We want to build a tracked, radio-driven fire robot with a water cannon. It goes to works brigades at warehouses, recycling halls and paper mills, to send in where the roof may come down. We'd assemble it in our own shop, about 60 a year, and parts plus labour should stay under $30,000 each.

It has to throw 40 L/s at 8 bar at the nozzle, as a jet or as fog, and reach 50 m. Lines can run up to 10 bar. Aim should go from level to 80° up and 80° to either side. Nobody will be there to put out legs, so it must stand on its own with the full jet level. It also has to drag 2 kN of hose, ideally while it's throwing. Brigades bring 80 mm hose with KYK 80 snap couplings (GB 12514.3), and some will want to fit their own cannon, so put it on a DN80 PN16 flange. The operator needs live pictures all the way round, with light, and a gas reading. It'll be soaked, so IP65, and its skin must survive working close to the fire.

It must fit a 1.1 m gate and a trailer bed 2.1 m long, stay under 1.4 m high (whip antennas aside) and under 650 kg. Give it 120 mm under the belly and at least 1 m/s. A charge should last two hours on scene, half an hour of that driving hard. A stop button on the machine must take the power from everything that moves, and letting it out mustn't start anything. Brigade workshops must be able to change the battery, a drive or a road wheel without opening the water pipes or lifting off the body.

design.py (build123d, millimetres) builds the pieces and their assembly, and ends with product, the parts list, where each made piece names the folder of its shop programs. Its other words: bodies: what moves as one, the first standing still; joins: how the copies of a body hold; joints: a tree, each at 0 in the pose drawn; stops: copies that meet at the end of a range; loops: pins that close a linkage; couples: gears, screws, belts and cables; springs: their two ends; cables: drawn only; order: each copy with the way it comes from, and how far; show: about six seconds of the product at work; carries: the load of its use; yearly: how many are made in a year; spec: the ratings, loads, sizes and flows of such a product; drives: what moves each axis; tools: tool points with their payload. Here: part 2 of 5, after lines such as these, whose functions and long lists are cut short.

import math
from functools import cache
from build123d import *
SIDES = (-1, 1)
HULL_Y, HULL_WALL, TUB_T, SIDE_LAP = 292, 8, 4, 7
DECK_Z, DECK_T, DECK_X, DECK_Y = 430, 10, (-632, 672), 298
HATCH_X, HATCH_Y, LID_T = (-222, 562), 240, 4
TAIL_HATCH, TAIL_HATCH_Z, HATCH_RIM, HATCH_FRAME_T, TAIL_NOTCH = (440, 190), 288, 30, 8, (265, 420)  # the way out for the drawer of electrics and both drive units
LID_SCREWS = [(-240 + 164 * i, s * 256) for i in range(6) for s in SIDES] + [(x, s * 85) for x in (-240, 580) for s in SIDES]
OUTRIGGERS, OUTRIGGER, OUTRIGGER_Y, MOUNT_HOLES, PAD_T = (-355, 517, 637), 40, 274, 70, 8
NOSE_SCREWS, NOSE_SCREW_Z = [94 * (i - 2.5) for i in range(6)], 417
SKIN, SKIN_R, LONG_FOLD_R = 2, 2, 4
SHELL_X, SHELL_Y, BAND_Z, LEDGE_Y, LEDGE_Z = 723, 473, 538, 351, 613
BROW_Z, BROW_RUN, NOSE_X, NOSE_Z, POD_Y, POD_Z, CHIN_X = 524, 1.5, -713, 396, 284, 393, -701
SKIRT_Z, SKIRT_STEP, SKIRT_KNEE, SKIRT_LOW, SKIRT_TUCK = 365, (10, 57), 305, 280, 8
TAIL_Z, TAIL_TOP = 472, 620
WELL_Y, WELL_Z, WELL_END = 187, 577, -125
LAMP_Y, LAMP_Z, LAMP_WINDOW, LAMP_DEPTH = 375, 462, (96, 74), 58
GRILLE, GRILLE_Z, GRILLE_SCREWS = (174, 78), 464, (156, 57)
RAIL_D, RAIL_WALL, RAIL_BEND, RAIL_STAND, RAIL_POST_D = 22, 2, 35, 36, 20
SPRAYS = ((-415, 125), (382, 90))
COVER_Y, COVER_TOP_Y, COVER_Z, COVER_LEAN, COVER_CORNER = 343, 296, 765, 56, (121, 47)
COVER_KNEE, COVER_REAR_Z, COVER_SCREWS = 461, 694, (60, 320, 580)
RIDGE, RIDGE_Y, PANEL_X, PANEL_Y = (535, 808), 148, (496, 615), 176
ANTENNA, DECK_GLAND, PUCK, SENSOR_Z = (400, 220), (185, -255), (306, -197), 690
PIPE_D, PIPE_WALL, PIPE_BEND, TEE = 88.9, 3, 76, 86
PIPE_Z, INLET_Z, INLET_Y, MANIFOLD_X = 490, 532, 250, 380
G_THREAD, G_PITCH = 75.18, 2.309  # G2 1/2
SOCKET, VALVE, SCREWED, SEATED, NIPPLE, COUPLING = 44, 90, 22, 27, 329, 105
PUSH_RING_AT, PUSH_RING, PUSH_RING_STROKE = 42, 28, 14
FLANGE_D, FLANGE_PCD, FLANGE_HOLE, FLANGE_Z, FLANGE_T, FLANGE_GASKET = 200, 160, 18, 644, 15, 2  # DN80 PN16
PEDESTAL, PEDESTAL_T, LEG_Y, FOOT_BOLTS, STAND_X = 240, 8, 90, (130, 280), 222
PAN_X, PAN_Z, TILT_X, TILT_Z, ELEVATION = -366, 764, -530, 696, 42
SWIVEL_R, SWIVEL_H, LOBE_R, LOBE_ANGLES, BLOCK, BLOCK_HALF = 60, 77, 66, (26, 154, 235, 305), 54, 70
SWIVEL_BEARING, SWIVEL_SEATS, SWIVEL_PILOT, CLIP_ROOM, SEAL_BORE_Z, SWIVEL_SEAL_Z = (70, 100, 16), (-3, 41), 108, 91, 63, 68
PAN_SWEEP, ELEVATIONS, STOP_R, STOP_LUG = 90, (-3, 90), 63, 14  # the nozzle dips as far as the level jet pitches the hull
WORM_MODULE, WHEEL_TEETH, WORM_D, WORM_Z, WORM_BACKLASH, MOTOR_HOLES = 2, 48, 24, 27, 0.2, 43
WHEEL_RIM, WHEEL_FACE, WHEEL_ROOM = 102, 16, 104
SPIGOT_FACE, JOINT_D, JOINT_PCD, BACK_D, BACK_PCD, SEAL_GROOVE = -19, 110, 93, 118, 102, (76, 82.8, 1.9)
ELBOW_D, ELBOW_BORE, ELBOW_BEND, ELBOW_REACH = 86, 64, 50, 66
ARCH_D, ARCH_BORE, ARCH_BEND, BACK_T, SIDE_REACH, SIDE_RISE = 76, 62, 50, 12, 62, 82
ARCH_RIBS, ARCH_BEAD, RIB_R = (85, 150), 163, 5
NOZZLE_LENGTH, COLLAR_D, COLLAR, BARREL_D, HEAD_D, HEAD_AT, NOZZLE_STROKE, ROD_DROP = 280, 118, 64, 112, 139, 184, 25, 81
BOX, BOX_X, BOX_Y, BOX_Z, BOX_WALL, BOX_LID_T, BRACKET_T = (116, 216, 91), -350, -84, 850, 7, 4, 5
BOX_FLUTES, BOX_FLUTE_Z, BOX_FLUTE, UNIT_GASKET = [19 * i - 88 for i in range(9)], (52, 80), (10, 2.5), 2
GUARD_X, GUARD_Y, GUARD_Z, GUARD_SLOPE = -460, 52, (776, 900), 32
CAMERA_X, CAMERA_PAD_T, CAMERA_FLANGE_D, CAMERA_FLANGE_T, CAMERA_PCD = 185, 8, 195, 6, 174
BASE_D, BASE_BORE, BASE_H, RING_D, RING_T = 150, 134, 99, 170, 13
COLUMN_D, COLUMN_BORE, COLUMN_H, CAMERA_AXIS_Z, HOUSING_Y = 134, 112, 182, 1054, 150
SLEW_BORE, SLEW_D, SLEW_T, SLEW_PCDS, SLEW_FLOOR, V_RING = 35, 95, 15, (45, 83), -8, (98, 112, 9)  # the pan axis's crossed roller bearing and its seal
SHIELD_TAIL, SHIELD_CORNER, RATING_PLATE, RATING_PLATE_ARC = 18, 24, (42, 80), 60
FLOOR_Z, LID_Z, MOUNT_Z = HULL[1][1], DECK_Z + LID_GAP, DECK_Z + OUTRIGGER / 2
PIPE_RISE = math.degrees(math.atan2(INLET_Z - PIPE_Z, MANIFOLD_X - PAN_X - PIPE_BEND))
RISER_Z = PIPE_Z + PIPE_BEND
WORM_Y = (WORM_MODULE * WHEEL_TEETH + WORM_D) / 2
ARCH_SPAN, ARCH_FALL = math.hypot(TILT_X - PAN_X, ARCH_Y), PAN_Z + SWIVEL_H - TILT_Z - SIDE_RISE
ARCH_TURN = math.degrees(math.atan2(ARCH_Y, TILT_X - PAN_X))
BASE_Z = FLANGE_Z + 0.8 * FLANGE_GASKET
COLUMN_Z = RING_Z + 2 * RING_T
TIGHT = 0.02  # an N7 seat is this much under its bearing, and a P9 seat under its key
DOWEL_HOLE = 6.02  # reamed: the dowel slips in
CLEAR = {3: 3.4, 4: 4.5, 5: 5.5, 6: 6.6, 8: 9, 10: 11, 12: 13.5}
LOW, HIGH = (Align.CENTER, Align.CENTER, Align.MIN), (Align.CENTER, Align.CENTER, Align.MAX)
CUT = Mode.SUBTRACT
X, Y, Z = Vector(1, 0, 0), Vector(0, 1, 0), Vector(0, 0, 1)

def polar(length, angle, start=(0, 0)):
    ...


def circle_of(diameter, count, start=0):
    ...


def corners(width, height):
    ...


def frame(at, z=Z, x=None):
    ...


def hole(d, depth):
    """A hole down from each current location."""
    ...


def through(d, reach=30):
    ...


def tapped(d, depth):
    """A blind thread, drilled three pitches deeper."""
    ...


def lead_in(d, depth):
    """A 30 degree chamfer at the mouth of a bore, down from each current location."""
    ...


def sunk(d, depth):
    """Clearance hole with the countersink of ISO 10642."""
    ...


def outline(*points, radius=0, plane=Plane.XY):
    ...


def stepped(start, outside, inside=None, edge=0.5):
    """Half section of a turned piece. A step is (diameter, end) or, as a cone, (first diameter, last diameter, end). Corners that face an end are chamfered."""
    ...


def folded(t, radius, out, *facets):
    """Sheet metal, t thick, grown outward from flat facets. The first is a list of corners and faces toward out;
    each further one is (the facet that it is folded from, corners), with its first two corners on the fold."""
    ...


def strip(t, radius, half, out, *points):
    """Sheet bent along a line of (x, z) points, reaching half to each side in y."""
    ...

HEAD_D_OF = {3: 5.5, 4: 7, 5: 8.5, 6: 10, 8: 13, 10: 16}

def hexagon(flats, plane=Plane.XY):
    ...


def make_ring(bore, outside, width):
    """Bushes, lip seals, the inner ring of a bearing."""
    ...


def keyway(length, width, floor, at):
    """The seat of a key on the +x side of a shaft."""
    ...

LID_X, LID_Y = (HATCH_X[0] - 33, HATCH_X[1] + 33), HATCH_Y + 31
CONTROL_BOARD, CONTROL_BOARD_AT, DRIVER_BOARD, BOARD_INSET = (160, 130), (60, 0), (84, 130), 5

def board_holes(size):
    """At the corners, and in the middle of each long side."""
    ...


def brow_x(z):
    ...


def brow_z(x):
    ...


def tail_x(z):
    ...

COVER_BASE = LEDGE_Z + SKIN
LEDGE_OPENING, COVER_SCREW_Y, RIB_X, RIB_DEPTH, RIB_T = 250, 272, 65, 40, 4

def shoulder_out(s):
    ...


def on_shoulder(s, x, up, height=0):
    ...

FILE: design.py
@cache
def make_shell_side(s):
    y, ledge, well, tuck = s * SHELL_Y, s * LEDGE_Y, s * WELL_Y, s * (SHELL_Y - SKIRT_TUCK)
    band_front, band_rear = (brow_x(BAND_Z), y, BAND_Z), (tail_x(BAND_Z), y, BAND_Z)
    ledge_front, ledge_rear = (brow_x(LEDGE_Z), ledge, LEDGE_Z), (TAIL_TOP, ledge, LEDGE_Z)
    knee_front, knee_rear = (SKIRT_STEP[1], y, SKIRT_KNEE), (SHELL_X, y, SKIRT_KNEE)
    well_front, well_rear = (brow_x(LEDGE_Z), well, LEDGE_Z), (WELL_END, well, LEDGE_Z)
    with BuildPart() as side:
        add(folded(SKIN, LONG_FOLD_R, Y * s,
                   [band_front, band_rear, (SHELL_X, y, TAIL_Z), knee_rear, knee_front, (SKIRT_STEP[0], y, SKIRT_Z), (CHIN_X, y, SKIRT_Z), (-SHELL_X, y, POD_Z), (-SHELL_X, y, BROW_Z)],
                   (0, [knee_front, knee_rear, (SHELL_X - SKIRT_TUCK, tuck, SKIRT_LOW), (SKIRT_STEP[1] + 12, tuck, SKIRT_LOW)]),
                   (0, [band_front, band_rear, ledge_rear, ledge_front]),
                   (2, [ledge_front, ledge_rear, (TAIL_TOP, s * LEDGE_OPENING, LEDGE_Z), (40, s * LEDGE_OPENING, LEDGE_Z), (WELL_END + 8, s * (LEDGE_OPENING - 60), LEDGE_Z), well_rear, well_front]),
                   (3, [well_front, well_rear, (WELL_END, well, WELL_Z), (brow_x(WELL_Z), well, WELL_Z)])))
        with Locations(*[frame((x + a * MOUNT_HOLES / 2, y, MOUNT_Z), Y) for x in OUTRIGGERS for a in SIDES]):
            through(7, 5)
        with Locations(*[(x, s * COVER_SCREW_Y, LEDGE_Z) for x in COVER_SCREWS]):
            through(7, 5)
        with Locations(*[frame(on_shoulder(s, *p), shoulder_out(s)) for p in SPRAYS]):
            through(10.5, 4)
    return side.part


@cache
def make_shell_nose():
    slit, relief = POD_Y - SKIN, brow_z(NOSE_X) + 3

    def brow(y, z):
        return (brow_x(z), y, z)

    half = [(slit, brow_z(NOSE_X)), (slit, relief), (POD_Y, relief), (POD_Y, BROW_Z), (SHELL_Y, BROW_Z), (SHELL_Y, BAND_Z), (LEDGE_Y, LEDGE_Z), (WELL_Y, LEDGE_Z), (WELL_Y, WELL_Z)]
    pods = [(0, [brow(s * POD_Y, BROW_Z), brow(s * SHELL_Y, BROW_Z), (-SHELL_X, s * SHELL_Y, POD_Z), (-SHELL_X, s * POD_Y, POD_Z)]) for s in SIDES]
    chins = [(2 + i, [(-SHELL_X, s * POD_Y, POD_Z), (-SHELL_X, s * SHELL_Y, POD_Z), (CHIN_X, s * SHELL_Y, SKIRT_Z), (CHIN_X, s * POD_Y, SKIRT_Z)]) for i, s in enumerate(SIDES)]
    with BuildPart() as nose:
        add(folded(SKIN, SKIN_R, Z, [brow(y, z) for y, z in half] + [brow(-y, z) for y, z in half[::-1]],
                   (0, [brow(-slit, half[0][1]), brow(slit, half[0][1]), (NOSE_X, slit, NOSE_Z), (NOSE_X, -slit, NOSE_Z)]), *pods, *chins))
        with BuildSketch(Plane.YZ.offset(-SHELL_X - 5)):
            with Locations(*[(s * LAMP_Y, LAMP_Z) for s in SIDES]):
                RectangleRounded(*LAMP_WINDOW, 6)
            with Locations((0, GRILLE_Z)):
                RectangleRounded(130, 46, 6)
            with Locations(*[(y, NOSE_SCREW_Z) for y in NOSE_SCREWS]):
                Circle(3.5)
            with Locations(*[(y, GRILLE_Z + z) for y, z in corners(*GRILLE_SCREWS)]):
                Circle(CLEAR[5] / 2)
        extrude(amount=20, mode=CUT)
    return nose.part


@cache
def make_pod_cheek():
    back = NOSE_X + 8
    with BuildPart() as cheek:
        extrude(outline((-SHELL_X + 0.6, POD_Z + 0.4), (CHIN_X, SKIRT_Z + 0.2), (CHIN_X, SKIRT_Z + 6), (back, NOSE_Z), (back, brow_z(back) - 0.2), (-SHELL_X + 0.6, BROW_Z)), SKIN / 2, both=True)
    return cheek.part


TAIL_OUT = Vector(LEDGE_Z - TAIL_Z, 0, SHELL_X - TAIL_TOP).normalized()


@cache
def make_shell_tail():
    def across(*half):
        return [(half[0][0], -half[0][1], half[0][2]), *half, *[(x, -y, z) for x, y, z in half[:0:-1]]]

    crease, knee, (half, top) = (SHELL_X, SHELL_Y, TAIL_Z), (SHELL_X, SHELL_Y, SKIRT_KNEE), TAIL_NOTCH
    skirt = [knee, (SHELL_X, half, SKIRT_KNEE), (SHELL_X - SKIRT_TUCK, half, SKIRT_LOW), (SHELL_X - SKIRT_TUCK, SHELL_Y - SKIRT_TUCK, SKIRT_LOW)]
    with BuildPart() as tail:
        add(folded(SKIN, SKIN_R, X, across(crease, *skirt[:2], (SHELL_X, half, top)),
                   (0, across(crease, (tail_x(BAND_Z), SHELL_Y, BAND_Z), (TAIL_TOP, LEDGE_Y, LEDGE_Z))),
                   *[(0, mirrored(s, *skirt)) for s in SIDES]))
        with BuildSketch(*[Plane((tail_x(INLET_Z), s * INLET_Y, INLET_Z), Y, TAIL_OUT) for s in SIDES]):
            SlotOverall(100, 80, rotation=90)
        extrude(amount=4, both=True, mode=CUT)
    return tail.part


WELL_GLAND = frame((WELL_END - SKIN, 0, WELL_Z + 20), -X, Y)


@cache
def make_well_floor():
    with BuildPart() as floor:
        add(strip(SKIN, SKIN_R, WELL_Y - SKIN, Z, (brow_x(WELL_Z), WELL_Z), (WELL_END, WELL_Z), (WELL_END, COVER_BASE)))
        with Locations((PAN_X, 0, WELL_Z)):
            through(FLANGE_D + 24)
        with Locations(WELL_GLAND):
            through(16.5, 4)
    return floor.part


@cache
def make_grille():
    with BuildPart() as grille:
        with BuildSketch():
            RectangleRounded(*GRILLE, 3)
            with GridLocations(14, 15, 9, 3):
                Circle(3.5, mode=CUT)
            with Locations(*corners(*GRILLE_SCREWS)):
                Circle(CLEAR[5] / 2, mode=CUT)
        extrude(amount=SKIN)
    return grille.part


@cache
def make_speaker():
    with BuildPart() as speaker:
        with BuildSketch():
            Rectangle(GRILLE_SCREWS[0] + 8, 56)
            with Locations(*corners(*GRILLE_SCREWS)):
                Circle(7)
        extrude(amount=-8)
        Box(136, 56, 42, align=HIGH)
        with BuildSketch():
            SlotOverall(124, 44)
        extrude(amount=-6, mode=CUT)
        with Locations(*corners(*GRILLE_SCREWS)):
            through(5, 8)
    return speaker.part


LAMP_FOOT, LAMP_SCREWS = LAMP_WINDOW[1] / 2 + 2, [(x, s * 25) for x in (31, 49) for s in SIDES]


@cache
def make_head_lamp():
    with BuildPart() as lamp:
        with BuildSketch(Plane.XY.offset(-1)):
            RectangleRounded(LAMP_WINDOW[0] + 6, LAMP_WINDOW[1] + 4, 8)
        extrude(amount=1 - LAMP_DEPTH)
        with Locations((0, 0, -1)), GridLocations(30, 34, 3, 2):
            Cone(5, 14, 10, align=HIGH, mode=CUT)
        with Locations((0, 0, -11)), GridLocations(30, 34, 3, 2):
            Cone(4.5, 2, 4, align=LOW)
        with Locations(*[frame((y, LAMP_FOOT, -x), Y) for x, y in LAMP_SCREWS]):
            hole(6, 12)
    return lamp.part


@cache
def make_lamp_bracket():
    with BuildPart() as bracket:
        add(strip(SKIN, SKIN_R, 40, -X, (SKIN, -22), (SKIN, -SKIN), (LAMP_DEPTH, -SKIN)))
        with Locations(*LAMP_SCREWS):
            through(CLEAR[6], 4)
    return bracket.part


@cache
def make_rail(points):
    with BuildPart() as rail:
        with BuildLine() as path:
            FilletPolyline(*points, radius=RAIL_BEND)
        with BuildSketch(Plane(points[0], z_dir=Vector(points[1]) - Vector(points[0]))):
            Circle(RAIL_D / 2)
            Circle(RAIL_D / 2 - RAIL_WALL, mode=CUT)
        sweep(path=path.line)
    return rail.part


@cache
def make_rail_post():
    with BuildPart() as post:
        Cylinder(RAIL_POST_D / 2, RAIL_STAND - 6, align=LOW)
        with Locations((0, 0, RAIL_STAND)):
            Cylinder(RAIL_D / 2, 30, rotation=(0, 90, 0), mode=CUT)
    return post.part


@cache
def make_rail_plug():
    with BuildPart() as plug:
        revolve(stepped(-3, [(RAIL_D - 2 * RAIL_WALL - 0.3, 0), (RAIL_D, 1.5), (RAIL_D, RAIL_D - 5, 4)], edge=0), Axis.Z)
    return plug.part


def cover_corner(z):
    """The rear cover's front face, side face and the facet between them at a height: x, y and z of the facet's two edges."""
    f = (z - COVER_BASE) / (COVER_Z - COVER_BASE)
    x, y = WELL_END + f * COVER_LEAN, COVER_Y + f * (COVER_TOP_Y - COVER_Y)
    return (x, y - COVER_CORNER[1], z), (x + COVER_CORNER[0], y, z)


def cover_at(x, z):
    return (x, cover_corner(z)[1][1], z)


def mirrored(s, *points):
    return [(x, s * y, z) for x, y, z in points]


ROOF_DOWN = Vector(TAIL_TOP - COVER_KNEE, 0, COVER_REAR_Z - COVER_Z).normalized()
ROOF_OUT = ROOF_DOWN.cross(Y)
FRONT_OUT = Vector(COVER_BASE - COVER_Z, 0, COVER_LEAN).normalized()
SENSOR_AT = frame(Vector(cover_corner(SENSOR_Z)[0][0], 0, SENSOR_Z) + FRONT_OUT * SKIN, FRONT_OUT)


def roof_z(x):
    """Height of the outside of the roof's rear slope."""
    return COVER_Z + (x - COVER_KNEE) * ROOF_DOWN.Z / ROOF_DOWN.X + SKIN / ROOF_OUT.Z


ROOF_PLUGS = [frame((x, s * COVER_SCREW_Y, roof_z(x)), ROOF_OUT) if x > COVER_KNEE else Pos(x, s * COVER_SCREW_Y, COVER_Z + SKIN) for x in COVER_SCREWS for s in SIDES]


@cache
def make_cover_roof():
    def across(*half):
        return [*mirrored(-1, half[0]), *half, *mirrored(-1, *half[:0:-1])]

    (front, corner), knee, rear = cover_corner(COVER_Z), cover_at(COVER_KNEE, COVER_Z), cover_at(TAIL_TOP, COVER_REAR_Z)
    with BuildPart() as roof:
        add(folded(SKIN, SKIN_R, Z, across(front, corner, knee), (0, across(front, cover_corner(COVER_BASE)[0])), (0, across(knee, rear)), (2, across(rear, cover_at(TAIL_TOP, COVER_BASE)))))
        with Locations((0, 0, COVER_Z)):
            with Locations(*[(ANTENNA[0], s * ANTENNA[1]) for s in SIDES], DECK_GLAND, PUCK):
                through(16.5, 4)
            with Locations(*[(CAMERA_X + x, y) for x, y in circle_of(CAMERA_PCD, 6)]):
                through(10, 4)
        with Locations(*ROOF_PLUGS):
            through(16, 4)
        with Locations(SENSOR_AT):
            through(22.5, 4)
        with BuildSketch(Plane((RIDGE[0] + 18, 0, roof_z(RIDGE[0] + 18)), Y, ROOF_OUT)):
            RectangleRounded(2 * RIDGE_Y, 96, 10)
        extrude(amount=-4, mode=CUT)
    return roof.part


@cache
def make_cover_side(s):
    (low_front, low), (top_front, top) = cover_corner(COVER_BASE), cover_corner(COVER_Z)
    with BuildPart() as side:
        add(folded(SKIN, SKIN_R, Y * s, mirrored(s, low, top, cover_at(COVER_KNEE, COVER_Z), cover_at(TAIL_TOP, COVER_REAR_Z), cover_at(TAIL_TOP, COVER_BASE)),
                   (0, mirrored(s, low, top, top_front, low_front))))
    return side.part


@cache
def make_cover_rail():
    """Along the foot of the cover's side, with an ear for each screw."""
    edge, ears = cover_corner(COVER_BASE + 6)[1][1] - COVER_SCREW_Y, [(x - COVER_SCREWS[1], 0) for x in COVER_SCREWS]
    comb = [(x + u, y) for x, _ in ears for u, y in ((-20, edge - 25), (-14, -14), (14, -14), (20, edge - 25))]
    with BuildPart() as rail:
        extrude(outline((comb[0][0], edge), *comb, (comb[-1][0], edge), radius=4), 6)
        with Locations(*ears):
            through(8)
    return rail.part


@cache
def make_roof_rib():
    low = COVER_Z - RIB_DEPTH
    with BuildPart() as rib:
        extrude(outline(*[(s * cover_corner(z)[1][1], z) for s, z in ((-1, low), (1, low), (1, COVER_Z), (-1, COVER_Z))], plane=Plane.YZ), RIB_T / 2, both=True)
    return rib.part


PANEL_TOP, PANEL_FRONT, PANEL_REAR = Vector(RIDGE[0], RIDGE_Y, RIDGE[1]), *[Vector(x, PANEL_Y, roof_z(x)) for x in PANEL_X]
PANEL_DOWN = Vector(PANEL_REAR.X - RIDGE[0], 0, PANEL_REAR.Z - RIDGE[1]).normalized()
PANEL_OUT = PANEL_DOWN.cross(Y)
PANEL_PARTS = {name: frame(Vector(RIDGE[0], y, RIDGE[1]) + PANEL_DOWN * down + PANEL_OUT * SKIN, PANEL_OUT, -PANEL_DOWN) for name, y, down in (("stop", 110, 42), ("power", 45, 42), ("charger", -30, 42), ("spray", -110, 30))}


@cache
def make_switch_panel():
    def flank(low):
        return [*mirrored(-1, PANEL_TOP), PANEL_TOP, low, *mirrored(-1, low)]

    with BuildPart() as panel:
        add(folded(SKIN, SKIN_R, X, flank(PANEL_REAR), (0, flank(PANEL_FRONT))))
        with Locations(*PANEL_PARTS.values()):
            through(22.5, 4)
    return panel.part


@cache
def make_panel_cheek(s):
    with BuildPart() as cheek:
        add(folded(SKIN, SKIN_R, Y * s, mirrored(s, PANEL_TOP - Z * 1.6 + Y * 0.5, PANEL_FRONT + X * 0.4, PANEL_REAR - X * 0.5 + Z * 0.25)))
    return cheek.part


@cache
def make_fitting(*steps, bore=0):
    """A round bought fitting for a panel: (diameter, end) from its inner end, which comes first."""
    with BuildPart() as fitting:
        revolve(stepped(steps[0], steps[1:], edge=0), Axis.Z)
        if bore:
            through(bore, 100)
    return fitting.part


FITTINGS = {
    "Antenna": (-14, (16, 0), (20, 6), *[(13 if k % 2 else 16, 10 + 4 * k) for k in range(13)], (15, 62), (12, 78), (4, 445), (9, 485), (3, 848)),
    "Position antenna": (-14, (16, 0), (40, 6), (40, 24, 15)),
    "Gas sensor": (-35, (22, 0), (44, 4), (44, 34, 8)),
    "Stop button": (-45, (21, -14), (22, 0), (30, 8), (20, 18), (40, 26), (40, 28, 32)),
    "Power switch": (-45, (21, -14), (22, 0), (30, 10), (26, 24)),
    "Home sensor": (WHEEL_ROOM / 2 - SWIVEL_R, (8, 0), (12, 4), (8, 22)),
    "Grease nipple": (-6, (8, 0), (10, 5), (5, 9), (6.5, 12)),
    "Roof plug": (-4.5, (15.6, 17, -SKIN), (15.8, 0), (20, 18, 1)),
    "Drain valve": (-10, (12, 0), (18, 22), (10, 28)),
    "Pressure transmitter": (-10, (12, 0), (24, 10), (22, 52), (15, 70)),
    "Drain cock": (-7, (10, 0), (16, 8), (20, 26), (20, 13, 30), (13, 40), (9, 44)),
    "Breather": (-8, (12, 0), (19, 6), (15, 12), (20, 34), (15, 46), (15, 10, 50)),
    "Lead coupler": (-8, (6, 0), (22, 10), (17, 14), (20, 24), (20, 12, 30)),
    "Home magnet": (0, (4, 5)),
    "Dowel": (0, (4.8, 6, 0.6), (6, 15.4), (6, 4.8, 16)),
    "Spray nozzle": (-20, (12, -7), (16, -SKIN), (10, 12), (8, 19)),
    "Charging socket": (-30, (21, -14), (22, 0), (30, 6), (26, 16)),
    "Lid connector": (-14, (16, 0), (22, 4), (16, 8), (22, 22), (18, 40), (18, 11, 50)),
    "Antenna connector": (-14, (16, 0), (22, 4), (16, 10), (20, 26), (13, 40), (13, 7, 50)),
    "Charge connector": (-14, (20, 0), (28, 4), (20, 8), (28, 22), (24, 40), (24, 15, 50)),
    "Hull breather": (-14, (20, 0), (28, 5), (22, 8), (26, 14), (26, 20, 16)),
    "Flameproof gland": (-9, (20, 0), (32, 12), (26, 26), (32, 44), (28, 18, 60)),
}


@cache
def make_spray_head():
    with BuildPart() as head:
        revolve(stepped(-20, [(22, 0), (28, 6), (18, 24)], edge=0), Axis.Z)
        with Locations(frame((58, 0, 25), X)):
            Cylinder(18, 74, align=HIGH)
            hole(22, 4)
    return head.part



@cache
def make_pipe(length, mitre=0):
    with BuildPart() as pipe:
        with BuildSketch(Plane.XY.offset(-10)):
            Circle(PIPE_D / 2)
            Circle(PIPE_D / 2 - PIPE_WALL, mode=CUT)
        extrude(amount=length + 10)
        split(bisect_by=Plane((0, 0, 0), z_dir=(-math.sin(math.radians(mitre)), 0, math.cos(math.radians(mitre)))))
        if mitre:
            with Locations(*BRANCHES.values()):
                through(22, 6)
    return pipe.part


BRANCHES = {name: Rot(0, 0, angle) * frame((PIPE_D / 2 - 4, 0, along), X, Z) for name, angle, along in (("Spray valve", 0, 300), ("Drain valve", 115, 90), ("Pressure transmitter", -35, 235))}
RISER = FLANGE_Z - 6 - RISER_Z


@cache
def make_pipe_elbow():
    with BuildPart() as elbow:
        with BuildSketch(Plane.XZ):
            with Locations((PIPE_BEND, 0)):
                Circle(PIPE_D / 2)
                Circle(PIPE_D / 2 - PIPE_WALL, mode=CUT)
        revolve(axis=Axis.Z, revolution_arc=90)
    return elbow.part


@cache
def make_pipe_tee():
    with BuildPart() as tee:
        for r, mode in ((PIPE_D / 2, Mode.ADD), (PIPE_D / 2 - PIPE_WALL, CUT)):
            Cylinder(r, 2 * TEE, rotation=(90, 0, 0), mode=mode)
            Cylinder(r - 0.05, TEE, align=HIGH, mode=mode)
    return tee.part


@cache
def make_riser_flange():
    with BuildPart() as flange:
        revolve(stepped(-FLANGE_T, [(FLANGE_D, 0)], [(PIPE_D + 0.3, -6), (PIPE_D - 2 * PIPE_WALL, 0)]), Axis.Z)
        with Locations(*circle_of(FLANGE_PCD, 8, 22.5)):
            through(FLANGE_HOLE)
    return flange.part


@cache
def make_flange_gasket():
    with BuildPart() as gasket:
        Cylinder(FLANGE_D / 2 - 1, FLANGE_GASKET, align=LOW)
        through(PIPE_D - 2 * PIPE_WALL)
        with Locations(*circle_of(FLANGE_PCD, 8, 22.5)):
            through(FLANGE_HOLE)
    return gasket.part


@cache
def make_pedestal_top():
    with BuildPart() as top:
        with BuildSketch():
            RectangleRounded(PEDESTAL, PEDESTAL, 20)
        extrude(amount=PEDESTAL_T)
        through(PIPE_D + 0.4)
    return top.part


@cache
def make_pedestal_leg():
    with BuildPart() as leg:
        add(strip(PEDESTAL_T, 12, 90, -X, (LEG_Y + PEDESTAL_T, RISER_Z - DECK_Z), (LEG_Y + PEDESTAL_T, PEDESTAL_T), (FOOT_BOLTS[1] / 2 + 25, PEDESTAL_T)))
        with Locations(*[(FOOT_BOLTS[1] / 2, s * FOOT_BOLTS[0] / 2) for s in SIDES]):
            through(CLEAR[10])
    return leg.part


STAND_Z = PIPE_Z + (STAND_X - PAN_X - PIPE_BEND) * math.tan(math.radians(PIPE_RISE))
STAND_SCREWS = [p for p in LID_SCREWS if 0 < p[0] - STAND_X < 50]


@cache
def make_pipe_stand():
    foot, x = LID_Z + LID_T + TUB_T, STAND_X + TUB_T / 2
    with BuildPart() as stand:
        add(folded(TUB_T, 5, -X, [(x, -LID_Y, foot), (x, LID_Y, foot), (x, LID_Y, foot + 25), (x, 55, STAND_Z - 18), (x, -55, STAND_Z - 18), (x, -LID_Y, foot + 25)],
                   (0, [(x, -LID_Y, foot), (x, LID_Y, foot), (x + 45, LID_Y, foot), (x + 45, -LID_Y, foot)])))
        with Locations(frame((STAND_X, 0, STAND_Z), X)):
            through(PIPE_D + 0.4, 5)
        with Locations(*[(*p, foot) for p in STAND_SCREWS]):
            through(CLEAR[6], 6)
    return stand.part


@cache
def make_inlet_socket():
    with BuildPart() as socket:
        revolve(stepped(0, [(PIPE_D, SOCKET)], [(PIPE_D - 2 * PIPE_WALL, 78, SOCKET - SCREWED - 8), (78, SOCKET - SCREWED), (G_THREAD, SOCKET)]), Axis.Z)
    return socket.part


@cache
def make_check_valve():
    with BuildPart() as valve:
        revolve(stepped(-SCREWED, [(G_THREAD, 0), (96, VALVE - 26)], edge=0), Axis.Z)
        extrude(hexagon(88, Plane.XY.offset(VALVE - 26)), 26)
        through(63, VALVE)
        with Locations((0, 0, VALVE)):
            hole(G_THREAD, SCREWED)
    return valve.part


@cache
def make_inlet_nipple():
    with BuildPart() as nipple:
        revolve(stepped(0, [(G_THREAD, SEATED + 6), (76.1, NIPPLE - SEATED - 6), (G_THREAD, NIPPLE)], [(64.1, NIPPLE)], 1.5), Axis.Z)
    return nipple.part


@cache
def make_hose_coupling():
    """Male snap coupling KYK 80 of GB 12514.3, for 80 mm fire hose, on G2 1/2. The hose's pawls drop in behind its nose."""
    with BuildPart() as coupling:
        revolve(stepped(0, [(92, PUSH_RING_AT - 6), (92, 84, PUSH_RING_AT), (76, PUSH_RING_AT + PUSH_RING + PUSH_RING_STROKE), (82, COUPLING - 4), (82, 77, COUPLING)],
                        [(G_THREAD, SCREWED), (77, SEATED), (64, COUPLING)]), Axis.Z)
        with Locations(*[(s * 48, 0) for s in SIDES]):
            Box(10, 40, SCREWED, align=LOW, mode=CUT)
    return coupling.part


@cache
def make_push_ring():
    """Pushed up to the coupling's nose, it lifts the pawls and lets the hose go."""
    with BuildPart() as ring:
        revolve(stepped(PUSH_RING_AT, [(100, PUSH_RING_AT + 5), (82, PUSH_RING_AT + PUSH_RING - 4), (82, 79, PUSH_RING_AT + PUSH_RING)], [(76.2, PUSH_RING_AT + PUSH_RING)]), Axis.Z)
    return ring.part


@cache
def make_branch_socket():
    with BuildPart() as socket:
        revolve(stepped(0, [(21.9, 30)], [(10, 30)]), Axis.Z)
        with Locations((0, 0, 30)):
            hole(12, 14)
    return socket.part


@cache
def make_spray_valve():
    with BuildPart() as valve:
        revolve(stepped(-10, [(12, 0), (20, 30), (32, 72)], edge=0), Axis.Z)
        with Locations((0, 0, 16)):
            Box(30, 44, 24)
    return valve.part


# ---------------------------------------------------------------- monitor

BACK_SCREWS, BACK_STUDS, BACK_DOWELS = [67.5 + 45 * i for i in range(6)], (-22.5, 22.5), (45, 225)  # of the eight, the two under a bend are studs
LOBES = [polar(LOBE_R, a) for a in LOBE_ANGLES]
MAGNET_HOLES = circle_of(84.6, 2, 92)  # each axis uses the one that reaches its home sensor 2 degrees before a limit bolt
STOP_HALF = math.degrees(math.asin((STOP_LUG + HEAD_D_OF[8]) / 2 / STOP_R))
LIMIT_BOLTS = {name: [polar(STOP_R, 270 + end + s * STOP_HALF) for s, end in zip(SIDES, ends)] for name, ends in (("pan", (-PAN_SWEEP, PAN_SWEEP)), ("elevation", ELEVATIONS))}
WHEEL_HUB, CLIP_Z = (SWIVEL_SEATS[0] + SWIVEL_BEARING[2], SWIVEL_SEATS[1]), SWIVEL_SEATS[1] + SWIVEL_BEARING[2]
EYE_BOLT = Rot(0, 0, -45) * Pos(88, 0, 24)


def seal_groove(plane):
    """Half section of the groove for a 76 x 2.5 O-ring in the face that looks along the plane's z."""
    return plane.location * stepped(-SEAL_GROOVE[2], [(SEAL_GROOVE[1], 1)], [(SEAL_GROOVE[0], 1)], 0)


def axis_of(plane):
    return Axis(plane.origin, plane.z_dir)


def swivel_outline(ears=(), worm_block=False):
    with BuildSketch() as sketch:
        Circle(SWIVEL_R)
        with Locations(*LOBES, *ears):
            Circle(8)
        if worm_block:
            with Locations((0, LOBES[0][1])):
                Rectangle(2 * BLOCK_HALF, WORM_Y + BLOCK / 2 - LOBES[0][1], align=(Align.CENTER, Align.MIN))
        for blend in (8.5, -8.5):
            offset(amount=blend)
    return sketch.sketch

@cache
def make_monitor_base():
    top = PAN_Z + SPIGOT_FACE - BASE_Z
    with BuildPart() as base:
        revolve(stepped(0, [(FLANGE_D, 24), (118, 104, 32), (104, top - 24), (104, JOINT_D, top - 20), (JOINT_D, top)], [(PIPE_D - 2 * PIPE_WALL, 62, 50), (62, top - 4), (66, top)], 0.8), Axis.Z)
        with Locations(*circle_of(FLANGE_PCD, 8, 22.5)):
            through(FLANGE_HOLE)
        with Locations(*[(*p, top) for p in circle_of(JOINT_PCD, 6, 30)]):
            tapped(6, 12)
        with Locations(EYE_BOLT):
            tapped(6, 14)
    return base.part


@cache
def make_swivel_spigot():
    """The lug on its flange runs between the two limit bolts."""
    end = SWIVEL_H - 2
    with BuildPart() as spigot:
        revolve(stepped(SPIGOT_FACE - 3, [(65.9, SPIGOT_FACE), (76, SWIVEL_SEATS[0]), (70, CLIP_Z), (67, CLIP_Z + 2.65), (69.7, SWIVEL_SEAL_Z), (66, SWIVEL_SEAL_Z + 3.4), (69.7, end)], [(60, end)]), Axis.Z)
        with BuildSketch(Plane.XY.offset(SPIGOT_FACE)) as flange:
            Circle(JOINT_D / 2)
            Rectangle(STOP_LUG, STOP_R + 1, align=(Align.CENTER, Align.MAX))
            fillet(flange.vertices().group_by(Axis.Y)[1], 5.2)
            Circle(30, mode=CUT)
        extrude(amount=10)
        revolve(seal_groove(Plane((0, 0, SPIGOT_FACE), X, -Z)), Axis.Z, mode=CUT)
        extrude(keyway(20, 8 - TIGHT, 32.5, WORM_Z), 5, mode=CUT)
        with Locations(*[(*p, -9) for p in circle_of(JOINT_PCD, 6, 30)]):
            sunk(6, 10)
    return spigot.part


@cache
def make_swivel_cap():
    limits = sorted({p for pair in LIMIT_BOLTS.values() for p in pair})
    with BuildPart() as cap:
        extrude(swivel_outline(limits), -8)
        Cylinder(SWIVEL_PILOT / 2 - 0.05, WHEEL_HUB[0], align=LOW)
        through(CLIP_ROOM)
        with Locations((0, 0, WHEEL_HUB[0])):
            hole(SWIVEL_BEARING[1] - TIGHT, SWIVEL_BEARING[2])
            lead_in(SWIVEL_BEARING[1] - TIGHT, 1)
        with Locations(*LOBES):
            through(6)
        with Locations(*limits):
            through(8)
    return cap.part


SWIVEL_LEAD_INS = ((SWIVEL_PILOT, 0, 1), (SWIVEL_BEARING[1] - TIGHT, WHEEL_HUB[1], 1), (70, SEAL_BORE_Z, 2))  # bore, its mouth, length


@cache
def make_swivel_housing():
    with BuildPart() as housing:
        extrude(swivel_outline(worm_block=True), SWIVEL_H)
        with Locations((0, SWIVEL_R + 4, BLOCK)):
            Box(3 * BLOCK_HALF, BLOCK, BLOCK, align=(Align.CENTER, Align.MIN, Align.MIN), mode=CUT)
        revolve(stepped(0, [(SWIVEL_PILOT, WHEEL_HUB[0] + 0.5), (WHEEL_ROOM, WHEEL_HUB[1]), (SWIVEL_BEARING[1] - TIGHT, CLIP_Z), (CLIP_ROOM, SEAL_BORE_Z), (70, SWIVEL_H)], edge=0), Axis.Z, mode=CUT)
        for d, z, depth in SWIVEL_LEAD_INS:
            with Locations(frame((0, 0, z), -Z)):
                lead_in(d, depth)
        with Locations(frame((0, -SWIVEL_R, CLIP_Z + 3), -Y)):
            hole(3, 16)  # what passes the seal weeps out here, before it reaches the bearings
        revolve(seal_groove(Plane.XY.offset(SWIVEL_H)), Axis.Z, mode=CUT)
        with Locations(*[(*p, SWIVEL_H) for p in circle_of(BACK_PCD, 8, 22.5)]):
            tapped(6, 13)
        dowelled(Plane.XY.offset(SWIVEL_H), BACK_DOWELS)
        with Locations(*LOBES):
            through(CLEAR[6], SWIVEL_H)
        with Locations(*[frame((s * BLOCK_HALF, WORM_Y, WORM_Z), X * s, Y) for s in SIDES]):
            hole(32 - TIGHT, BLOCK_HALF)
            with Locations(*corners(MOTOR_HOLES, MOTOR_HOLES)):
                tapped(4, 9)
        with Locations(*[frame((s * SWIVEL_R, 0, WORM_Z), X * s) for s in SIDES]):
            through(8, 11)
    return housing.part


def wheel_flank(aside, r, s):
    """Where the worm's flank s touches the wheel at the worm's radius r, in the plane that lies so far aside of the worm's axis."""
    reach, slope, pitch = math.sqrt(r ** 2 - aside ** 2), math.tan(math.radians(20)), WORM_D / 2
    along = s * ((math.pi * WORM_MODULE / 2 + WORM_BACKLASH) / 2 - (r - pitch) * slope) + WORM_MODULE / 2 * math.asin(aside / r)
    touch = (reach - pitch) / (s * slope * reach / r + WORM_MODULE / 2 * aside / r ** 2)
    return Vector(WORM_Y - reach, touch).rotate(Axis.Z, math.degrees((along - touch) / (WORM_Y - pitch)))


def gap_section(aside):
    mouth, root = math.hypot(WORM_Y - WHEEL_RIM / 2, aside), WORM_D / 2 + 1.25 * WORM_MODULE
    flanks = [[wheel_flank(aside, r, s) for r in (mouth, (mouth + root) / 2, root - 0.2)] for s in SIDES]
    floor = (flanks[0][-1] + flanks[1][-1]).normalized() * (WORM_Y - math.sqrt(root ** 2 - aside ** 2))
    with BuildSketch(Plane.XY.offset(WORM_Z + aside)) as section:
        with BuildLine():
            for points in (*flanks, (flanks[0][-1], floor, flanks[1][-1])):
                ThreePointArc(*points)
            Line(flanks[0][0], flanks[1][0])
        make_face()
    return section.sketch


@cache
def wheel_gap():
    """The gap between two teeth, as the worm's thread rolls it out."""
    with BuildPart(mode=Mode.PRIVATE) as gap:
        loft([gap_section((WHEEL_FACE + 0.4) * k / 4) for k in range(-2, 3)])
    return gap.part


@cache
def wheel_blank():
    with BuildPart(mode=Mode.PRIVATE) as blank:
        revolve(stepped(WHEEL_HUB[0], [(80, WORM_Z - WHEEL_FACE / 2), (WHEEL_RIM, WORM_Z + WHEEL_FACE / 2), (80, WHEEL_HUB[1])]), Axis.Z)
        with Locations((0, 0, WORM_Z)):
            Torus(WORM_Y, WORM_D / 2 - WORM_MODULE, mode=CUT)
        through(70.1, 50)
    return blank.part


@cache
def make_worm_wheel():
    """Throated, so that each tooth wraps the worm and bears along a line. It is run in on its hardened worm."""
    with BuildPart() as wheel:
        add(wheel_blank())
        with PolarLocations(0, WHEEL_TEETH, 180 / WHEEL_TEETH):
            add(wheel_gap(), mode=CUT)
        Box(37.7, 8.05, 100, align=(Align.MIN, Align.CENTER, Align.CENTER), mode=CUT)
        with Locations(*[(*p, WORM_Z + 8) for p in MAGNET_HOLES]):
            hole(4.1, 5)
    return wheel.part


WORM_LEAD, WORM_HALF, WORM_SEAT, GEARMOTOR_END = math.pi * WORM_MODULE, 20, BLOCK_HALF - 12, 198


@cache
def make_worm():
    root, tip, slope = WORM_D / 2 - 1.25 * WORM_MODULE, WORM_D / 2 + WORM_MODULE, math.tan(math.radians(20))
    flanks = [(r, s * (WORM_LEAD / 4 + (r - WORM_D / 2) * slope)) for r, s in ((root, -1), (tip + 0.3, -1), (tip + 0.3, 1), (root, 1))]
    groove = Solid.sweep(outline(*flanks, plane=Plane.XZ).face(), Wire(Edge.make_helix(WORM_LEAD, WORM_LEAD, WORM_D / 2)), is_frenet=True)
    with BuildPart() as worm:
        revolve(stepped(-WORM_SEAT - 10, [(12, -WORM_SEAT), (17, -WORM_HALF), (2 * tip, WORM_HALF), (17, WORM_SEAT), (12, WORM_SEAT + 10)]), Axis.Z)
        for k in range(-4, 4):
            add(groove.moved(Pos(0, 0, k * WORM_LEAD)), mode=CUT)
        with Locations((0, 0, WORM_SEAT + 10)):
            Box(20, 4, 7, align=HIGH, mode=CUT)
    return worm.part


@cache
def make_worm_cover():
    with BuildPart() as cover:
        with BuildSketch():
            RectangleRounded(BLOCK, BLOCK, 5)
        extrude(amount=6)
        revolve(stepped(-2, [(31.9, 0)], [(26, 0)], 0), Axis.Z)
        with Locations(*corners(MOTOR_HOLES, MOTOR_HOLES)):
            through(CLEAR[4])
    return cover.part


@cache
def make_gearmotor_case():
    with BuildPart() as motor:
        with BuildSketch():
            RectangleRounded(BLOCK, BLOCK, 5)
        extrude(amount=8)
        revolve(stepped(-2, [(31.9, 0), (52, 180), (52, 42, 186), (18, 191), (14, 10, GEARMOTOR_END)], edge=0), Axis.Z)
        through(10.1, 30)
        hole(26, 2)
        with Locations(*corners(MOTOR_HOLES, MOTOR_HOLES)):
            through(CLEAR[4], 8)
    return motor.part


@cache
def make_gearmotor_shaft():
    with BuildPart() as shaft:
        revolve(stepped(-1, [(10, 29.9)], edge=0), Axis.Z)
        Box(9, 3.95, 8, align=HIGH)
    return shaft.part


def flange_section(plane, d, t, pipe):
    """Half section of a cast flange behind the plane: a drafted back that runs into the pipe with a blend."""
    return plane.location * outline((0, 0), (d / 2, 0), (d / 2, -t), (pipe / 2 + 2.5, -t - 2.2), (pipe / 2 - 0.5, -t - 5), (0, -t - 5), plane=Plane.XZ)


def waterway(path, d):
    with BuildPart(mode=Mode.PRIVATE) as pipe:
        with BuildSketch(Plane(path @ 0, x_dir=Z, z_dir=path % 0)):
            Circle(d / 2)
        sweep(path=path)
    return pipe.part


def bent_path(bend, *points):
    with BuildLine(mode=Mode.PRIVATE) as path:
        FilletPolyline(*points, radius=bend)
    return path.wire()


def elbow_path(a, b, bend, past=0):
    return bent_path(bend, (a + past, 0), (0, 0), (0, b + past))


def arch_path(past=0):
    first, second = (ARCH_BEND, 16), (ARCH_SPAN - ARCH_BEND, 14 - ARCH_FALL)
    top = math.degrees(math.atan2(second[1] - first[1], second[0] - first[0])) + 90
    with BuildLine(mode=Mode.PRIVATE) as path:
        Line((0, -past), (0, first[1]))
        ThreePointArc(*[polar(ARCH_BEND, a, first) for a in (180, 135, top)])
        Line(polar(ARCH_BEND, top, first), polar(ARCH_BEND, top, second))
        ThreePointArc(*[polar(ARCH_BEND, a, second) for a in (top, 30, 0)])
        Line((ARCH_SPAN, second[1]), (ARCH_SPAN, -ARCH_FALL - past))
    return path.wire()


# The three castings lie in the parting plane z = 0. For each: its two faces, and diameter and thickness of their flanges.
NOZZLE_ELBOW_ENDS = [(Plane((ELBOW_REACH, 0, 0), Y, X), JOINT_D, 17), (Plane((0, ELBOW_REACH, 0), Z, Y), JOINT_D, 17)]
SIDE_ELBOW_ENDS = [(Plane((SIDE_REACH, 0, 0), Y, X), BACK_D, BACK_T), (Plane((0, SIDE_RISE, 0), X, Y), BACK_D, 18)]
ARCH_ENDS = [(Plane((0, 0, 0), X, -Y), BACK_D, BACK_T), (Plane((ARCH_SPAN, -ARCH_FALL, 0), -X, -Y), BACK_D, BACK_T)]
ARCH_CLOCKS, SIDE_TOP_CLOCK, ARCH_DOWELS = (ARCH_TURN - 135, 0), ARCH_TURN - 90, (-90, 90)  # how far each pattern of holes is turned on its face
DRAIN_COCK = Pos(ARCH_BEND, ARCH_BEND) * Rot(0, 0, 250) * frame((ARCH_BEND + ARCH_D / 2, 0, 0), X)  # under the side elbow, where water would stand


@cache
def casting(name):
    """The outside of a cast bend."""
    path, d, ends = {"nozzle": (elbow_path(ELBOW_REACH, ELBOW_REACH, ELBOW_BEND), ELBOW_D, NOZZLE_ELBOW_ENDS),
                     "side": (elbow_path(SIDE_REACH, SIDE_RISE, ARCH_BEND), ARCH_D, SIDE_ELBOW_ENDS), "arch": (arch_path(), ARCH_D, ARCH_ENDS)}[name]
    handle = waterway(bent_path(14, (30, 90), (30, 152), (105, 152), (105, 76)), 16) if name == "arch" else None
    with BuildPart(mode=Mode.PRIVATE) as rib:
        revolve(stepped(ARCH_RIBS[0] - 8, [(1, 2 * RIB_R, ARCH_RIBS[0]), (2 * RIB_R, ARCH_RIBS[1]), (2 * RIB_R, 1, ARCH_RIBS[1] + 4)], edge=0), Axis.Z)
    with BuildPart() as bend:
        add(waterway(path, d))
        for plane, flange, t in ends:
            revolve(flange_section(plane, flange, t, d), axis_of(plane))
        if handle:
            add(handle)
            fillet([e for e in bend.edges(Select.NEW) if e.center().Y < 120], 3)
            run = path.edges().sort_by(SortBy.LENGTH)[-1]
            crown = min(run @ 0, run @ 1, key=lambda p: p.X)
            with Locations(frame(crown, run.center() - crown, Z)):
                with Locations((0, 0, ARCH_BEAD)):
                    Torus(d / 2 - 1, RIB_R)
                with PolarLocations(d / 2 - 1, 4):
                    add(rib.part)
    return bend.part


def on_face(plane, diameter, angles, depth=0, clock=0):
    return [plane.location * Pos(*polar(diameter / 2, clock + a), -depth) for a in angles]


def dowelled(plane, angles, clock=0):
    with Locations(*on_face(plane, BACK_PCD, angles, clock=clock)):
        hole(DOWEL_HOLE, 9)


def nut_seats(clock):
    """Beside the bend, in the face's frame: where each seat's cutter starts and ends, and the side that it comes from."""
    studs = [polar(BACK_PCD / 2, clock + a) for a in BACK_STUDS]
    return [((x - 5, y - s * 6, -BACK_T - 4), (BACK_D / 2 - 2, y - s * 6, -BACK_T - 4), s) for (x, y), s in zip(studs, SIDES)]


def spot_faced(plane, clock=0):
    """Clearance holes in a flange, with seats for the screw heads and the nuts."""
    with Locations(*on_face(plane, BACK_PCD, (*BACK_SCREWS, *BACK_STUDS), clock=clock)):
        hole(CLEAR[6], BACK_T + 1)
    with Locations(*on_face(plane, BACK_PCD, BACK_SCREWS, BACK_T - 1, clock)):
        hole(11, 8)
    for start, end, s in nut_seats(clock):
        with BuildSketch(plane.location * frame((Vector(start) + Vector(end)) / 2, Y * s, X), mode=Mode.PRIVATE) as seat:
            SlotCenterToCenter(end[0] - start[0], 10)
        extrude(seat.sketch, BACK_D / 2, mode=CUT)


@cache
def make_nozzle_elbow():
    bore = waterway(elbow_path(ELBOW_REACH, ELBOW_REACH, ELBOW_BEND, 5), ELBOW_BORE - 2)
    with BuildPart() as elbow:
        add(casting("nozzle"))
        add(bore, mode=CUT)
        for plane, *_ in NOZZLE_ELBOW_ENDS:
            with Locations(*on_face(plane, JOINT_PCD, range(30, 360, 60))):
                tapped(6, 12)
        (inlet, *_), (outlet, *_) = NOZZLE_ELBOW_ENDS
        revolve(seal_groove(outlet), axis_of(outlet), mode=CUT)
        with Locations(inlet.location):
            hole(66, 4)
    return elbow.part


@cache
def make_side_elbow():
    (inlet, *_), (top, *_) = SIDE_ELBOW_ENDS
    bore = waterway(elbow_path(SIDE_REACH, SIDE_RISE, ARCH_BEND, 5), ARCH_BORE)
    with BuildPart() as elbow:
        add(casting("side"))
        add(bore, mode=CUT)
        spot_faced(inlet)
        dowelled(inlet, BACK_DOWELS)
        revolve(seal_groove(top), axis_of(top), mode=CUT)
        with Locations(*on_face(top, BACK_PCD, (*BACK_SCREWS, *BACK_STUDS), clock=SIDE_TOP_CLOCK)):
            tapped(6, 13)
        dowelled(top, ARCH_DOWELS, SIDE_TOP_CLOCK)
        with Locations(DRAIN_COCK):
            through(10, 12)
    return elbow.part


@cache
def make_monitor_arch():
    bore = waterway(arch_path(5), ARCH_BORE)
    with BuildPart() as arch:
        add(casting("arch"))
        add(bore, mode=CUT)
        for (plane, *_), clock in zip(ARCH_ENDS, ARCH_CLOCKS):
            spot_faced(plane, clock)
            dowelled(plane, ARCH_DOWELS, clock)
    return arch.part


THROAT, SPIDER_T, STEM = 264, 12, 257
BAFFLE_SEAT = STEM + 9
ACTUATOR_SCREWS = [(s * 14, 32) for s in SIDES]
LEAD_COUPLER = Rot(0, 0, 60) * frame((COLLAR_D / 2, 0, 34), X)


@cache
def make_nozzle_body():
    with BuildPart() as body:
        revolve(stepped(0, [(COLLAR_D, COLLAR), (106, COLLAR + 6), (76, THROAT - 40), (71.7, THROAT - 36.6), (76, THROAT)], [(72, SPIDER_T), (60, THROAT - 4), (60, 73, THROAT)]), Axis.Z)
        with Locations((COLLAR_D / 2 - 4, 0, 0)):
            Box(10, 60, COLLAR, align=(Align.MIN, Align.CENTER, Align.MIN), mode=CUT)
        with Locations(*[(*p, COLLAR + 6) for p in circle_of(JOINT_PCD, 6, 30)]):
            hole(CLEAR[6], COLLAR + 6)
        with Locations(*[frame((COLLAR_D / 2 - 4, y, z), X) for y, z in ACTUATOR_SCREWS]):
            tapped(5, 10)
        with Locations(LEAD_COUPLER):
            tapped(6, 10)
    return body.part


@cache
def make_nozzle_sleeve():
    """Run forward, its bore gathers the sheet of water into a jet; drawn back, it lets the sheet fan out along the head's cone."""
    with BuildPart() as sleeve:
        revolve(stepped(COLLAR, [(BARREL_D, HEAD_AT - 38), (BARREL_D + 4, HEAD_AT - 6), (BARREL_D, THROAT - 2)], [(106.5, COLLAR + 31), (76.1, THROAT - 2)]), Axis.Z)
    return sleeve.part


HEAD_SCREW = HEAD_AT + 58
LUG_SCREWS = [polar(62.5, s * 11) for s in SIDES]


@cache
def make_nozzle_head():
    with BuildPart() as head:
        revolve(stepped(HEAD_AT, [(HEAD_D, HEAD_AT + 38), (HEAD_D - 3, HEAD_AT + 42), (HEAD_D, NOZZLE_LENGTH)],
                        [(BARREL_D + 0.1, THROAT - 2), (78, THROAT), (78, 132, NOZZLE_LENGTH)], 1), Axis.Z)
        with Locations(*[frame((0, s * HEAD_D / 2, HEAD_SCREW), Y * s) for s in SIDES]):
            hole(8, 15)
        with Locations(*[frame((*p, HEAD_AT), -Z) for p in LUG_SCREWS]):
            tapped(4, 9)
    return head.part


@cache
def make_sleeve_lug():
    with BuildPart() as lug:
        extrude(outline((50, -20), (70, -20), (ROD_DROP + 10, -8), (ROD_DROP + 10, 8), (70, 20), (50, 20), radius=3), -5)
        through(BARREL_D + 1)
        with Locations(*LUG_SCREWS):
            through(CLEAR[4])
        with Locations((ROD_DROP, 0)):
            through(CLEAR[6])
    return lug.part


@cache
def make_nozzle_spider():
    with BuildPart() as spider:
        with BuildSketch() as shape:
            Circle(35.9)
            Circle(30, mode=CUT)
            Circle(10.5)
            with PolarLocations(17.5, 3):
                Rectangle(28, 8)
            fillet([v for v in shape.vertices() if math.hypot(v.X, v.Y) < 31], 3.2)
            Circle(CLEAR[8] / 2, mode=CUT)
        extrude(amount=SPIDER_T)
    return spider.part


@cache
def make_nozzle_stem():
    with BuildPart() as stem:
        revolve(stepped(SPIDER_T, [(16, STEM)]), Axis.Z)
        with Locations(frame((0, 0, STEM)), frame((0, 0, SPIDER_T), -Z)):
            tapped(8, 18)
    return stem.part


@cache
def make_nozzle_baffle():
    """With the body's mouth it leaves a throat of 1060 mm2: 40 litres a second at 8 bar."""
    with BuildPart() as baffle:
        revolve(stepped(STEM, [(26, 64, STEM + 11), (64, BAFFLE_SEAT + 8)], [(CLEAR[8], BAFFLE_SEAT), (14, BAFFLE_SEAT + 8)]), Axis.Z)
    return baffle.part


@cache
def make_actuator_case():
    foot = COLLAR_D / 2 - 4
    with BuildPart() as case:
        with Locations((foot, 0, 4)):
            Box(44, 48, COLLAR - 6, align=(Align.MIN, Align.CENTER, Align.MIN))
        fillet(case.edges().filter_by(Axis.Z).group_by(Axis.X)[-1], 6)
        with Locations(*[frame((foot + 14, s * 24, z), Y * s) for s in SIDES for z in (12, 33, 54)]):
            Cone(3.5, 2.5, 2, align=LOW)
        with Locations((ROD_DROP - 3, 0, 4)):
            Box(38, 34, 122, align=LOW)
        with Locations((ROD_DROP, 0, 126)):
            hole(12.1, 10)
        with Locations((ROD_DROP, 0, 116)):
            hole(18.1, NOZZLE_STROKE + 8)
        with Locations(*[frame((foot + 44, y, z), X) for y, z in ACTUATOR_SCREWS]):
            hole(CLEAR[5], 44)
            hole(10, 12)
    return case.part


@cache
def make_actuator_rod():
    end = HEAD_AT - 5
    with BuildPart() as rod:
        revolve(stepped(108 - NOZZLE_STROKE, [(18, 116 - NOZZLE_STROKE), (12, end)], edge=0), Axis.Z)
        with Locations((0, 0, end)):
            hole(6, 14)
    return rod.part


# The control box: x along the robot, y up, z from its back to its lid.
BOX_MOUNTS, BOX_LID_SCREWS = [(x, y) for x in (-28, 28) for y in (30, 80)], corners(BOX[0] - 14, BOX[1] - 14)
BOARD_AT, BOX_GLANDS = (0, -20), {"actuator": (-24, 72), "pan motor": (22, 72), "pan sensor": (-30, 44), "elevation sensor": (-4, 44), "elevation motor": (22, 44)}
GUARD_SCREWS, RECEIVER_SCREWS, TOGGLE_SCREWS = [(y, 18) for y in (-86, -13, 60)], [(s * 30, 48) for s in SIDES], [(y, 62) for y in (28, 78)]
BOX_UNITS, UNIT_SEAT, UNIT_PORT = {"Receiver": ((BOX[0] - 2, 84), 60), "Toggle box": ((86, 46), 50)}, 32, 20  # foot, and spacing of the screws
BREATHER = frame((-BOX[0] / 2, 88, 18), -X)


@cache
def make_control_box():
    with BuildPart() as box:
        with BuildSketch():
            RectangleRounded(*BOX[:2], 6)
        extrude(amount=BOX[2])
        with BuildSketch(Plane.XY.offset(BOX_WALL)) as room:
            Rectangle(BOX[0] - 2 * BOX_WALL, BOX[1] - 2 * BOX_WALL)
            with Locations(*BOX_LID_SCREWS):
                Circle(7, mode=CUT)
            fillet([v for v in room.vertices() if abs(v.X) > BOX[0] / 2 - 15 and abs(v.Y) > BOX[1] / 2 - 15], 10.5)
        extrude(amount=BOX[2], mode=CUT)
        with Locations(*[(*p, BOX[2]) for p in BOX_LID_SCREWS]):
            tapped(4, 10)
        with Locations(*BOX_MOUNTS):
            through(CLEAR[5], BOX_WALL)
        with Locations(BOARD_AT), Locations(*board_holes(DRIVER_BOARD)):
            through(3, BOX_WALL)
        with Locations(*[frame((x, -BOX[1] / 2, z), -Y) for x, z in BOX_GLANDS.values()]):
            hole(12, BOX_WALL)
        with Locations(BREATHER):
            hole(12, 3 * BOX_WALL)
        with BuildSketch(Plane.YZ.offset(-BOX[0] / 2)):
            with Locations(*[(y, sum(BOX_FLUTE_Z) / 2) for y in BOX_FLUTES]):
                SlotCenterToCenter(BOX_FLUTE_Z[1] - BOX_FLUTE_Z[0], BOX_FLUTE[0], rotation=90)
        extrude(amount=BOX_FLUTE[1], mode=CUT)
        with Locations(*[frame((-BOX[0] / 2, y, z), -X) for y, z in GUARD_SCREWS], *[frame((BOX[0] / 2, y, z), X) for y, z in TOGGLE_SCREWS], *[frame((x, BOX[1] / 2, z), Y) for x, z in RECEIVER_SCREWS]):
            hole(4, BOX_WALL)
        with Locations(frame((0, BOX[1] / 2, RECEIVER_SCREWS[0][1]), Y), frame((BOX[0] / 2, 53, TOGGLE_SCREWS[0][1]), X)):
            hole(UNIT_PORT, BOX_WALL)
    return box.part


@cache
def make_box_lid(t, rim=0):
    """The lid, or with a rim its gasket."""
    with BuildPart() as lid:
        with BuildSketch():
            RectangleRounded(BOX[0] - 2, BOX[1] - 2, 6)
            if rim:
                add(outline(*[(a * u, b * v) for a, b in ((1, 1), (-1, 1), (-1, -1), (1, -1)) for u, v in ((BOX[0] / 2 - rim, BOX[1] / 2 - 20), (BOX[0] / 2 - 20, BOX[1] / 2 - rim))[::a * b]]), mode=CUT)
            with Locations(*BOX_LID_SCREWS):
                Circle(3.7 if rim else CLEAR[4] / 2, mode=CUT)
        extrude(amount=t)
    return lid.part


@cache
def make_box_bracket():
    """In the pan housing's frame, on its back face."""
    y, z = BOX_Y + BRACKET_T, SWIVEL_H + BRACKET_T
    with BuildPart() as bracket:
        add(folded(BRACKET_T, 8, -Z, [(-56, y, z), (60, y, z), (60, -36, z), (-56, -36, z)], (0, [(-56, y, z), (60, y, z), (60, y, BOX_Z - PAN_Z + 95), (-56, y, BOX_Z - PAN_Z + 95)])))
        with Locations((0, 0, z)):
            through(BACK_D + 2, BRACKET_T)
            with Locations(*LOBES[2:]):
                through(CLEAR[6], BRACKET_T)
        with Locations(*[frame((BOX_X - PAN_X + x, y, BOX_Z - PAN_Z + up), Y) for x, up in BOX_MOUNTS]):
            hole(5, BRACKET_T)
    return bracket.part


GUARD_TOP, GUARD_COVER_SCREWS = Pos(GUARD_X, 0, GUARD_Z[1]) * Rot(0, -GUARD_SLOPE, 0) * Pos(0, 0, SKIN), [(28, -62), (35, -20), (28, 4)]


@cache
def make_drive_guard():
    x, y, back, (low, top) = GUARD_X, BOX_Y - 1, BOX_X - BOX[0] / 2, GUARD_Z
    lip = [(GUARD_TOP * Pos(*p, -SKIN)).position for p in ((0, y + 8), (0, GUARD_Y), (42, 6), (42, y + 8))]
    with BuildPart() as guard:
        add(folded(SKIN, 3, -X, [(x, y, low), (x, y, top), (x, GUARD_Y, top), (x, GUARD_Y, low)], (0, [(x, y, low), (x, y, top), (back, y, top + 10), (back, y, low)]),
                   (1, [(back, y, low), (back, y, top + 10), (back, y - 42, top + 36), (back, y - 42, low - 20), (back, y - 10, low - 20), (back, y - 6, low)]), (0, lip)))
        with Locations(*[frame((back, BOX_Y - z, BOX_Z + up), X) for up, z in GUARD_SCREWS], *[GUARD_TOP * Pos(*p) for p in GUARD_COVER_SCREWS]):
            through(CLEAR[4], 4)
    return guard.part


@cache
def make_guard_cover():
    with BuildPart() as cover:
        extrude(outline((3, BOX_Y + 7), (3, GUARD_Y - 3), (58, -12), (58, BOX_Y + 7), radius=3), SKIN)
        with Locations(*GUARD_COVER_SCREWS):
            through(CLEAR[4])
    return cover.part


@cache
def make_unit_gasket(name):
    foot, spacing = BOX_UNITS[name]
    with BuildPart() as gasket:
        with BuildSketch():
            RectangleRounded(*foot, 3)
            RectangleRounded(spacing - 16, foot[1] - 16, 3, mode=CUT)
            with GridLocations(spacing, 0, 2, 1):
                Circle(CLEAR[4] / 2, mode=CUT)
        extrude(amount=UNIT_GASKET)
    return gasket.part


@cache
def make_receiver():
    """Radio and bus node of the monitor, with its plug toward the front."""
    with BuildPart() as unit:
        Box(*BOX_UNITS["Receiver"][0], 62, align=LOW)
        fillet(unit.edges().filter_by(Axis.X).group_by(Axis.Z)[-1], 8)
        with Locations(frame((-BOX[0] / 2 + 1, 18, 36), -X)):
            Cylinder(15, 46, align=LOW)
            Cylinder(11, 84, align=LOW)
            for r, start, count in ((17, 2, 5), (13, 54, 3)):
                with Locations(*[(0, 0, start + 9 * i) for i in range(count)]):
                    Cylinder(r, 6, align=LOW)
        with Locations(frame((BOX[0] / 2 - 1, -16, 26), X)):
            Cone(22, 19, 22, align=LOW)
        with Locations(*[(x, 0, 62) for x, _ in RECEIVER_SCREWS]):
            hole(CLEAR[4], 62)
            hole(8, 62 - UNIT_SEAT)
    return unit.part


@cache
def make_toggle_box():
    with BuildPart() as unit:
        Box(*BOX_UNITS["Toggle box"][0], 70, align=LOW)
        fillet(unit.edges().filter_by(Axis.Y).group_by(Axis.Z)[-1].sort_by(Axis.X)[0], 22)
        with Locations(*[(s * 25, 0, 70) for s in SIDES]):
            hole(CLEAR[4], 70)
            hole(8, 70 - UNIT_SEAT)
    return unit.part


# ---------------------------------------------------------------- camera

BASE_SCREWS, COLUMN_PCD = circle_of((BASE_D + BASE_BORE) / 2, 6, 30), (COLUMN_D + COLUMN_BORE) / 2
GLAND_Z, PAN_GEAR_Z, TILT_AXIS = 32, SLEW_FLOOR - 15, CAMERA_AXIS_Z - COLUMN_Z
PAN_SCREW_DROP = -PAN_GEAR_Z - 9.5
PAN_PLATE_Z, PAN_SPACERS, SERVO_HOLES = PAN_GEAR_Z - 5, [(24, s * 50) for s in SIDES], circle_of(28, 4, 45)
TILT_SEAT, TILT_GEAR_Y, TILT_BRACKET_Y = COLUMN_D / 2 - 8.5, 27, 21
TILT_BOSS_D, TILT_BOSS_FIT, TILT_BOSS_Y = 52, 46, (55, 61.5, 73)
TILT_FOOT = [(s * 22, TILT_BRACKET_Y - 22) for s in SIDES]


@cache
def make_camera_plate(d, t, middle, holes):
    """The pad on the roof, and the flange under the camera."""
    with BuildPart() as plate:
        Cylinder(d / 2, t, align=LOW)
        with Locations(*circle_of(CAMERA_PCD, 6)):
            through(holes)
        if middle:
            with Locations(*[frame((*p, 0), -Z) for p in BASE_SCREWS]):
                sunk(4, t)
    return plate.part


@cache
def make_camera_base():
    with BuildPart() as base:
        revolve(stepped(0, [(BASE_D, BASE_H)], [(BASE_BORE, BASE_H)]), Axis.Z)
        with Locations(*[frame((*p, z), way) for p in BASE_SCREWS for z, way in ((BASE_H, Z), (0, -Z))]):
            tapped(4, 9)
        with Locations(frame((0, -BASE_D / 2, GLAND_Z), -Y)):
            hole(20, 12)
            hole(33, 2)
        with Locations(frame((BASE_D / 2, 0, BASE_H - PAN_SCREW_DROP), X)):
            hole(6, 10)
    return base.part


@cache
def make_bearing_plate():
    with BuildPart() as plate:
        revolve(stepped(SLEW_FLOOR, [(BASE_BORE - 0.1, 0), (RING_D, RING_T)], [(72, RING_T - SLEW_T), (SLEW_D + 0.03, RING_T)]), Axis.Z)
        with Locations(*[(*p, RING_T) for p in BASE_SCREWS]):
            sunk(4, RING_T)
        with Locations(*[frame((*p, SLEW_FLOOR), -Z) for p in circle_of(SLEW_PCDS[1], 8, 22.5)]):
            sunk(4, RING_T - SLEW_T - SLEW_FLOOR)
        with Locations(*[frame((*p, SLEW_FLOOR), -Z) for p in PAN_SPACERS]):
            tapped(4, 9)
    return plate.part


@cache
def make_slewing_ring(outer):
    race = (SLEW_BORE + SLEW_D) / 2
    with BuildPart() as ring:
        add(make_ring(race + 0.1, SLEW_D, SLEW_T) if outer else make_ring(SLEW_BORE, race, SLEW_T))
        with Locations(*circle_of(SLEW_PCDS[outer], 8, 22.5)):
            through(4)
    return ring.part


@cache
def make_v_ring():
    """It is stretched onto its seat, and its lip is bent back by the plate."""
    shaft, _, height = V_RING
    with BuildPart() as ring:
        revolve(Pos(shaft / 2, 0) * outline((-1, 4), (5, -0.8), (6, -0.8), (2, 4), (6, 4), (6, height), (-1, height), plane=Plane.XZ), Axis.Z)
    return ring.part


@cache
def make_rating_plate():
    with BuildPart() as plate:
        revolve(Rot(0, 0, -RATING_PLATE_ARC / 2) * stepped(RATING_PLATE[0], [(BASE_D + 2, RATING_PLATE[1])], [(BASE_D, RATING_PLATE[1])], 0), Axis.Z, RATING_PLATE_ARC)
    return plate.part
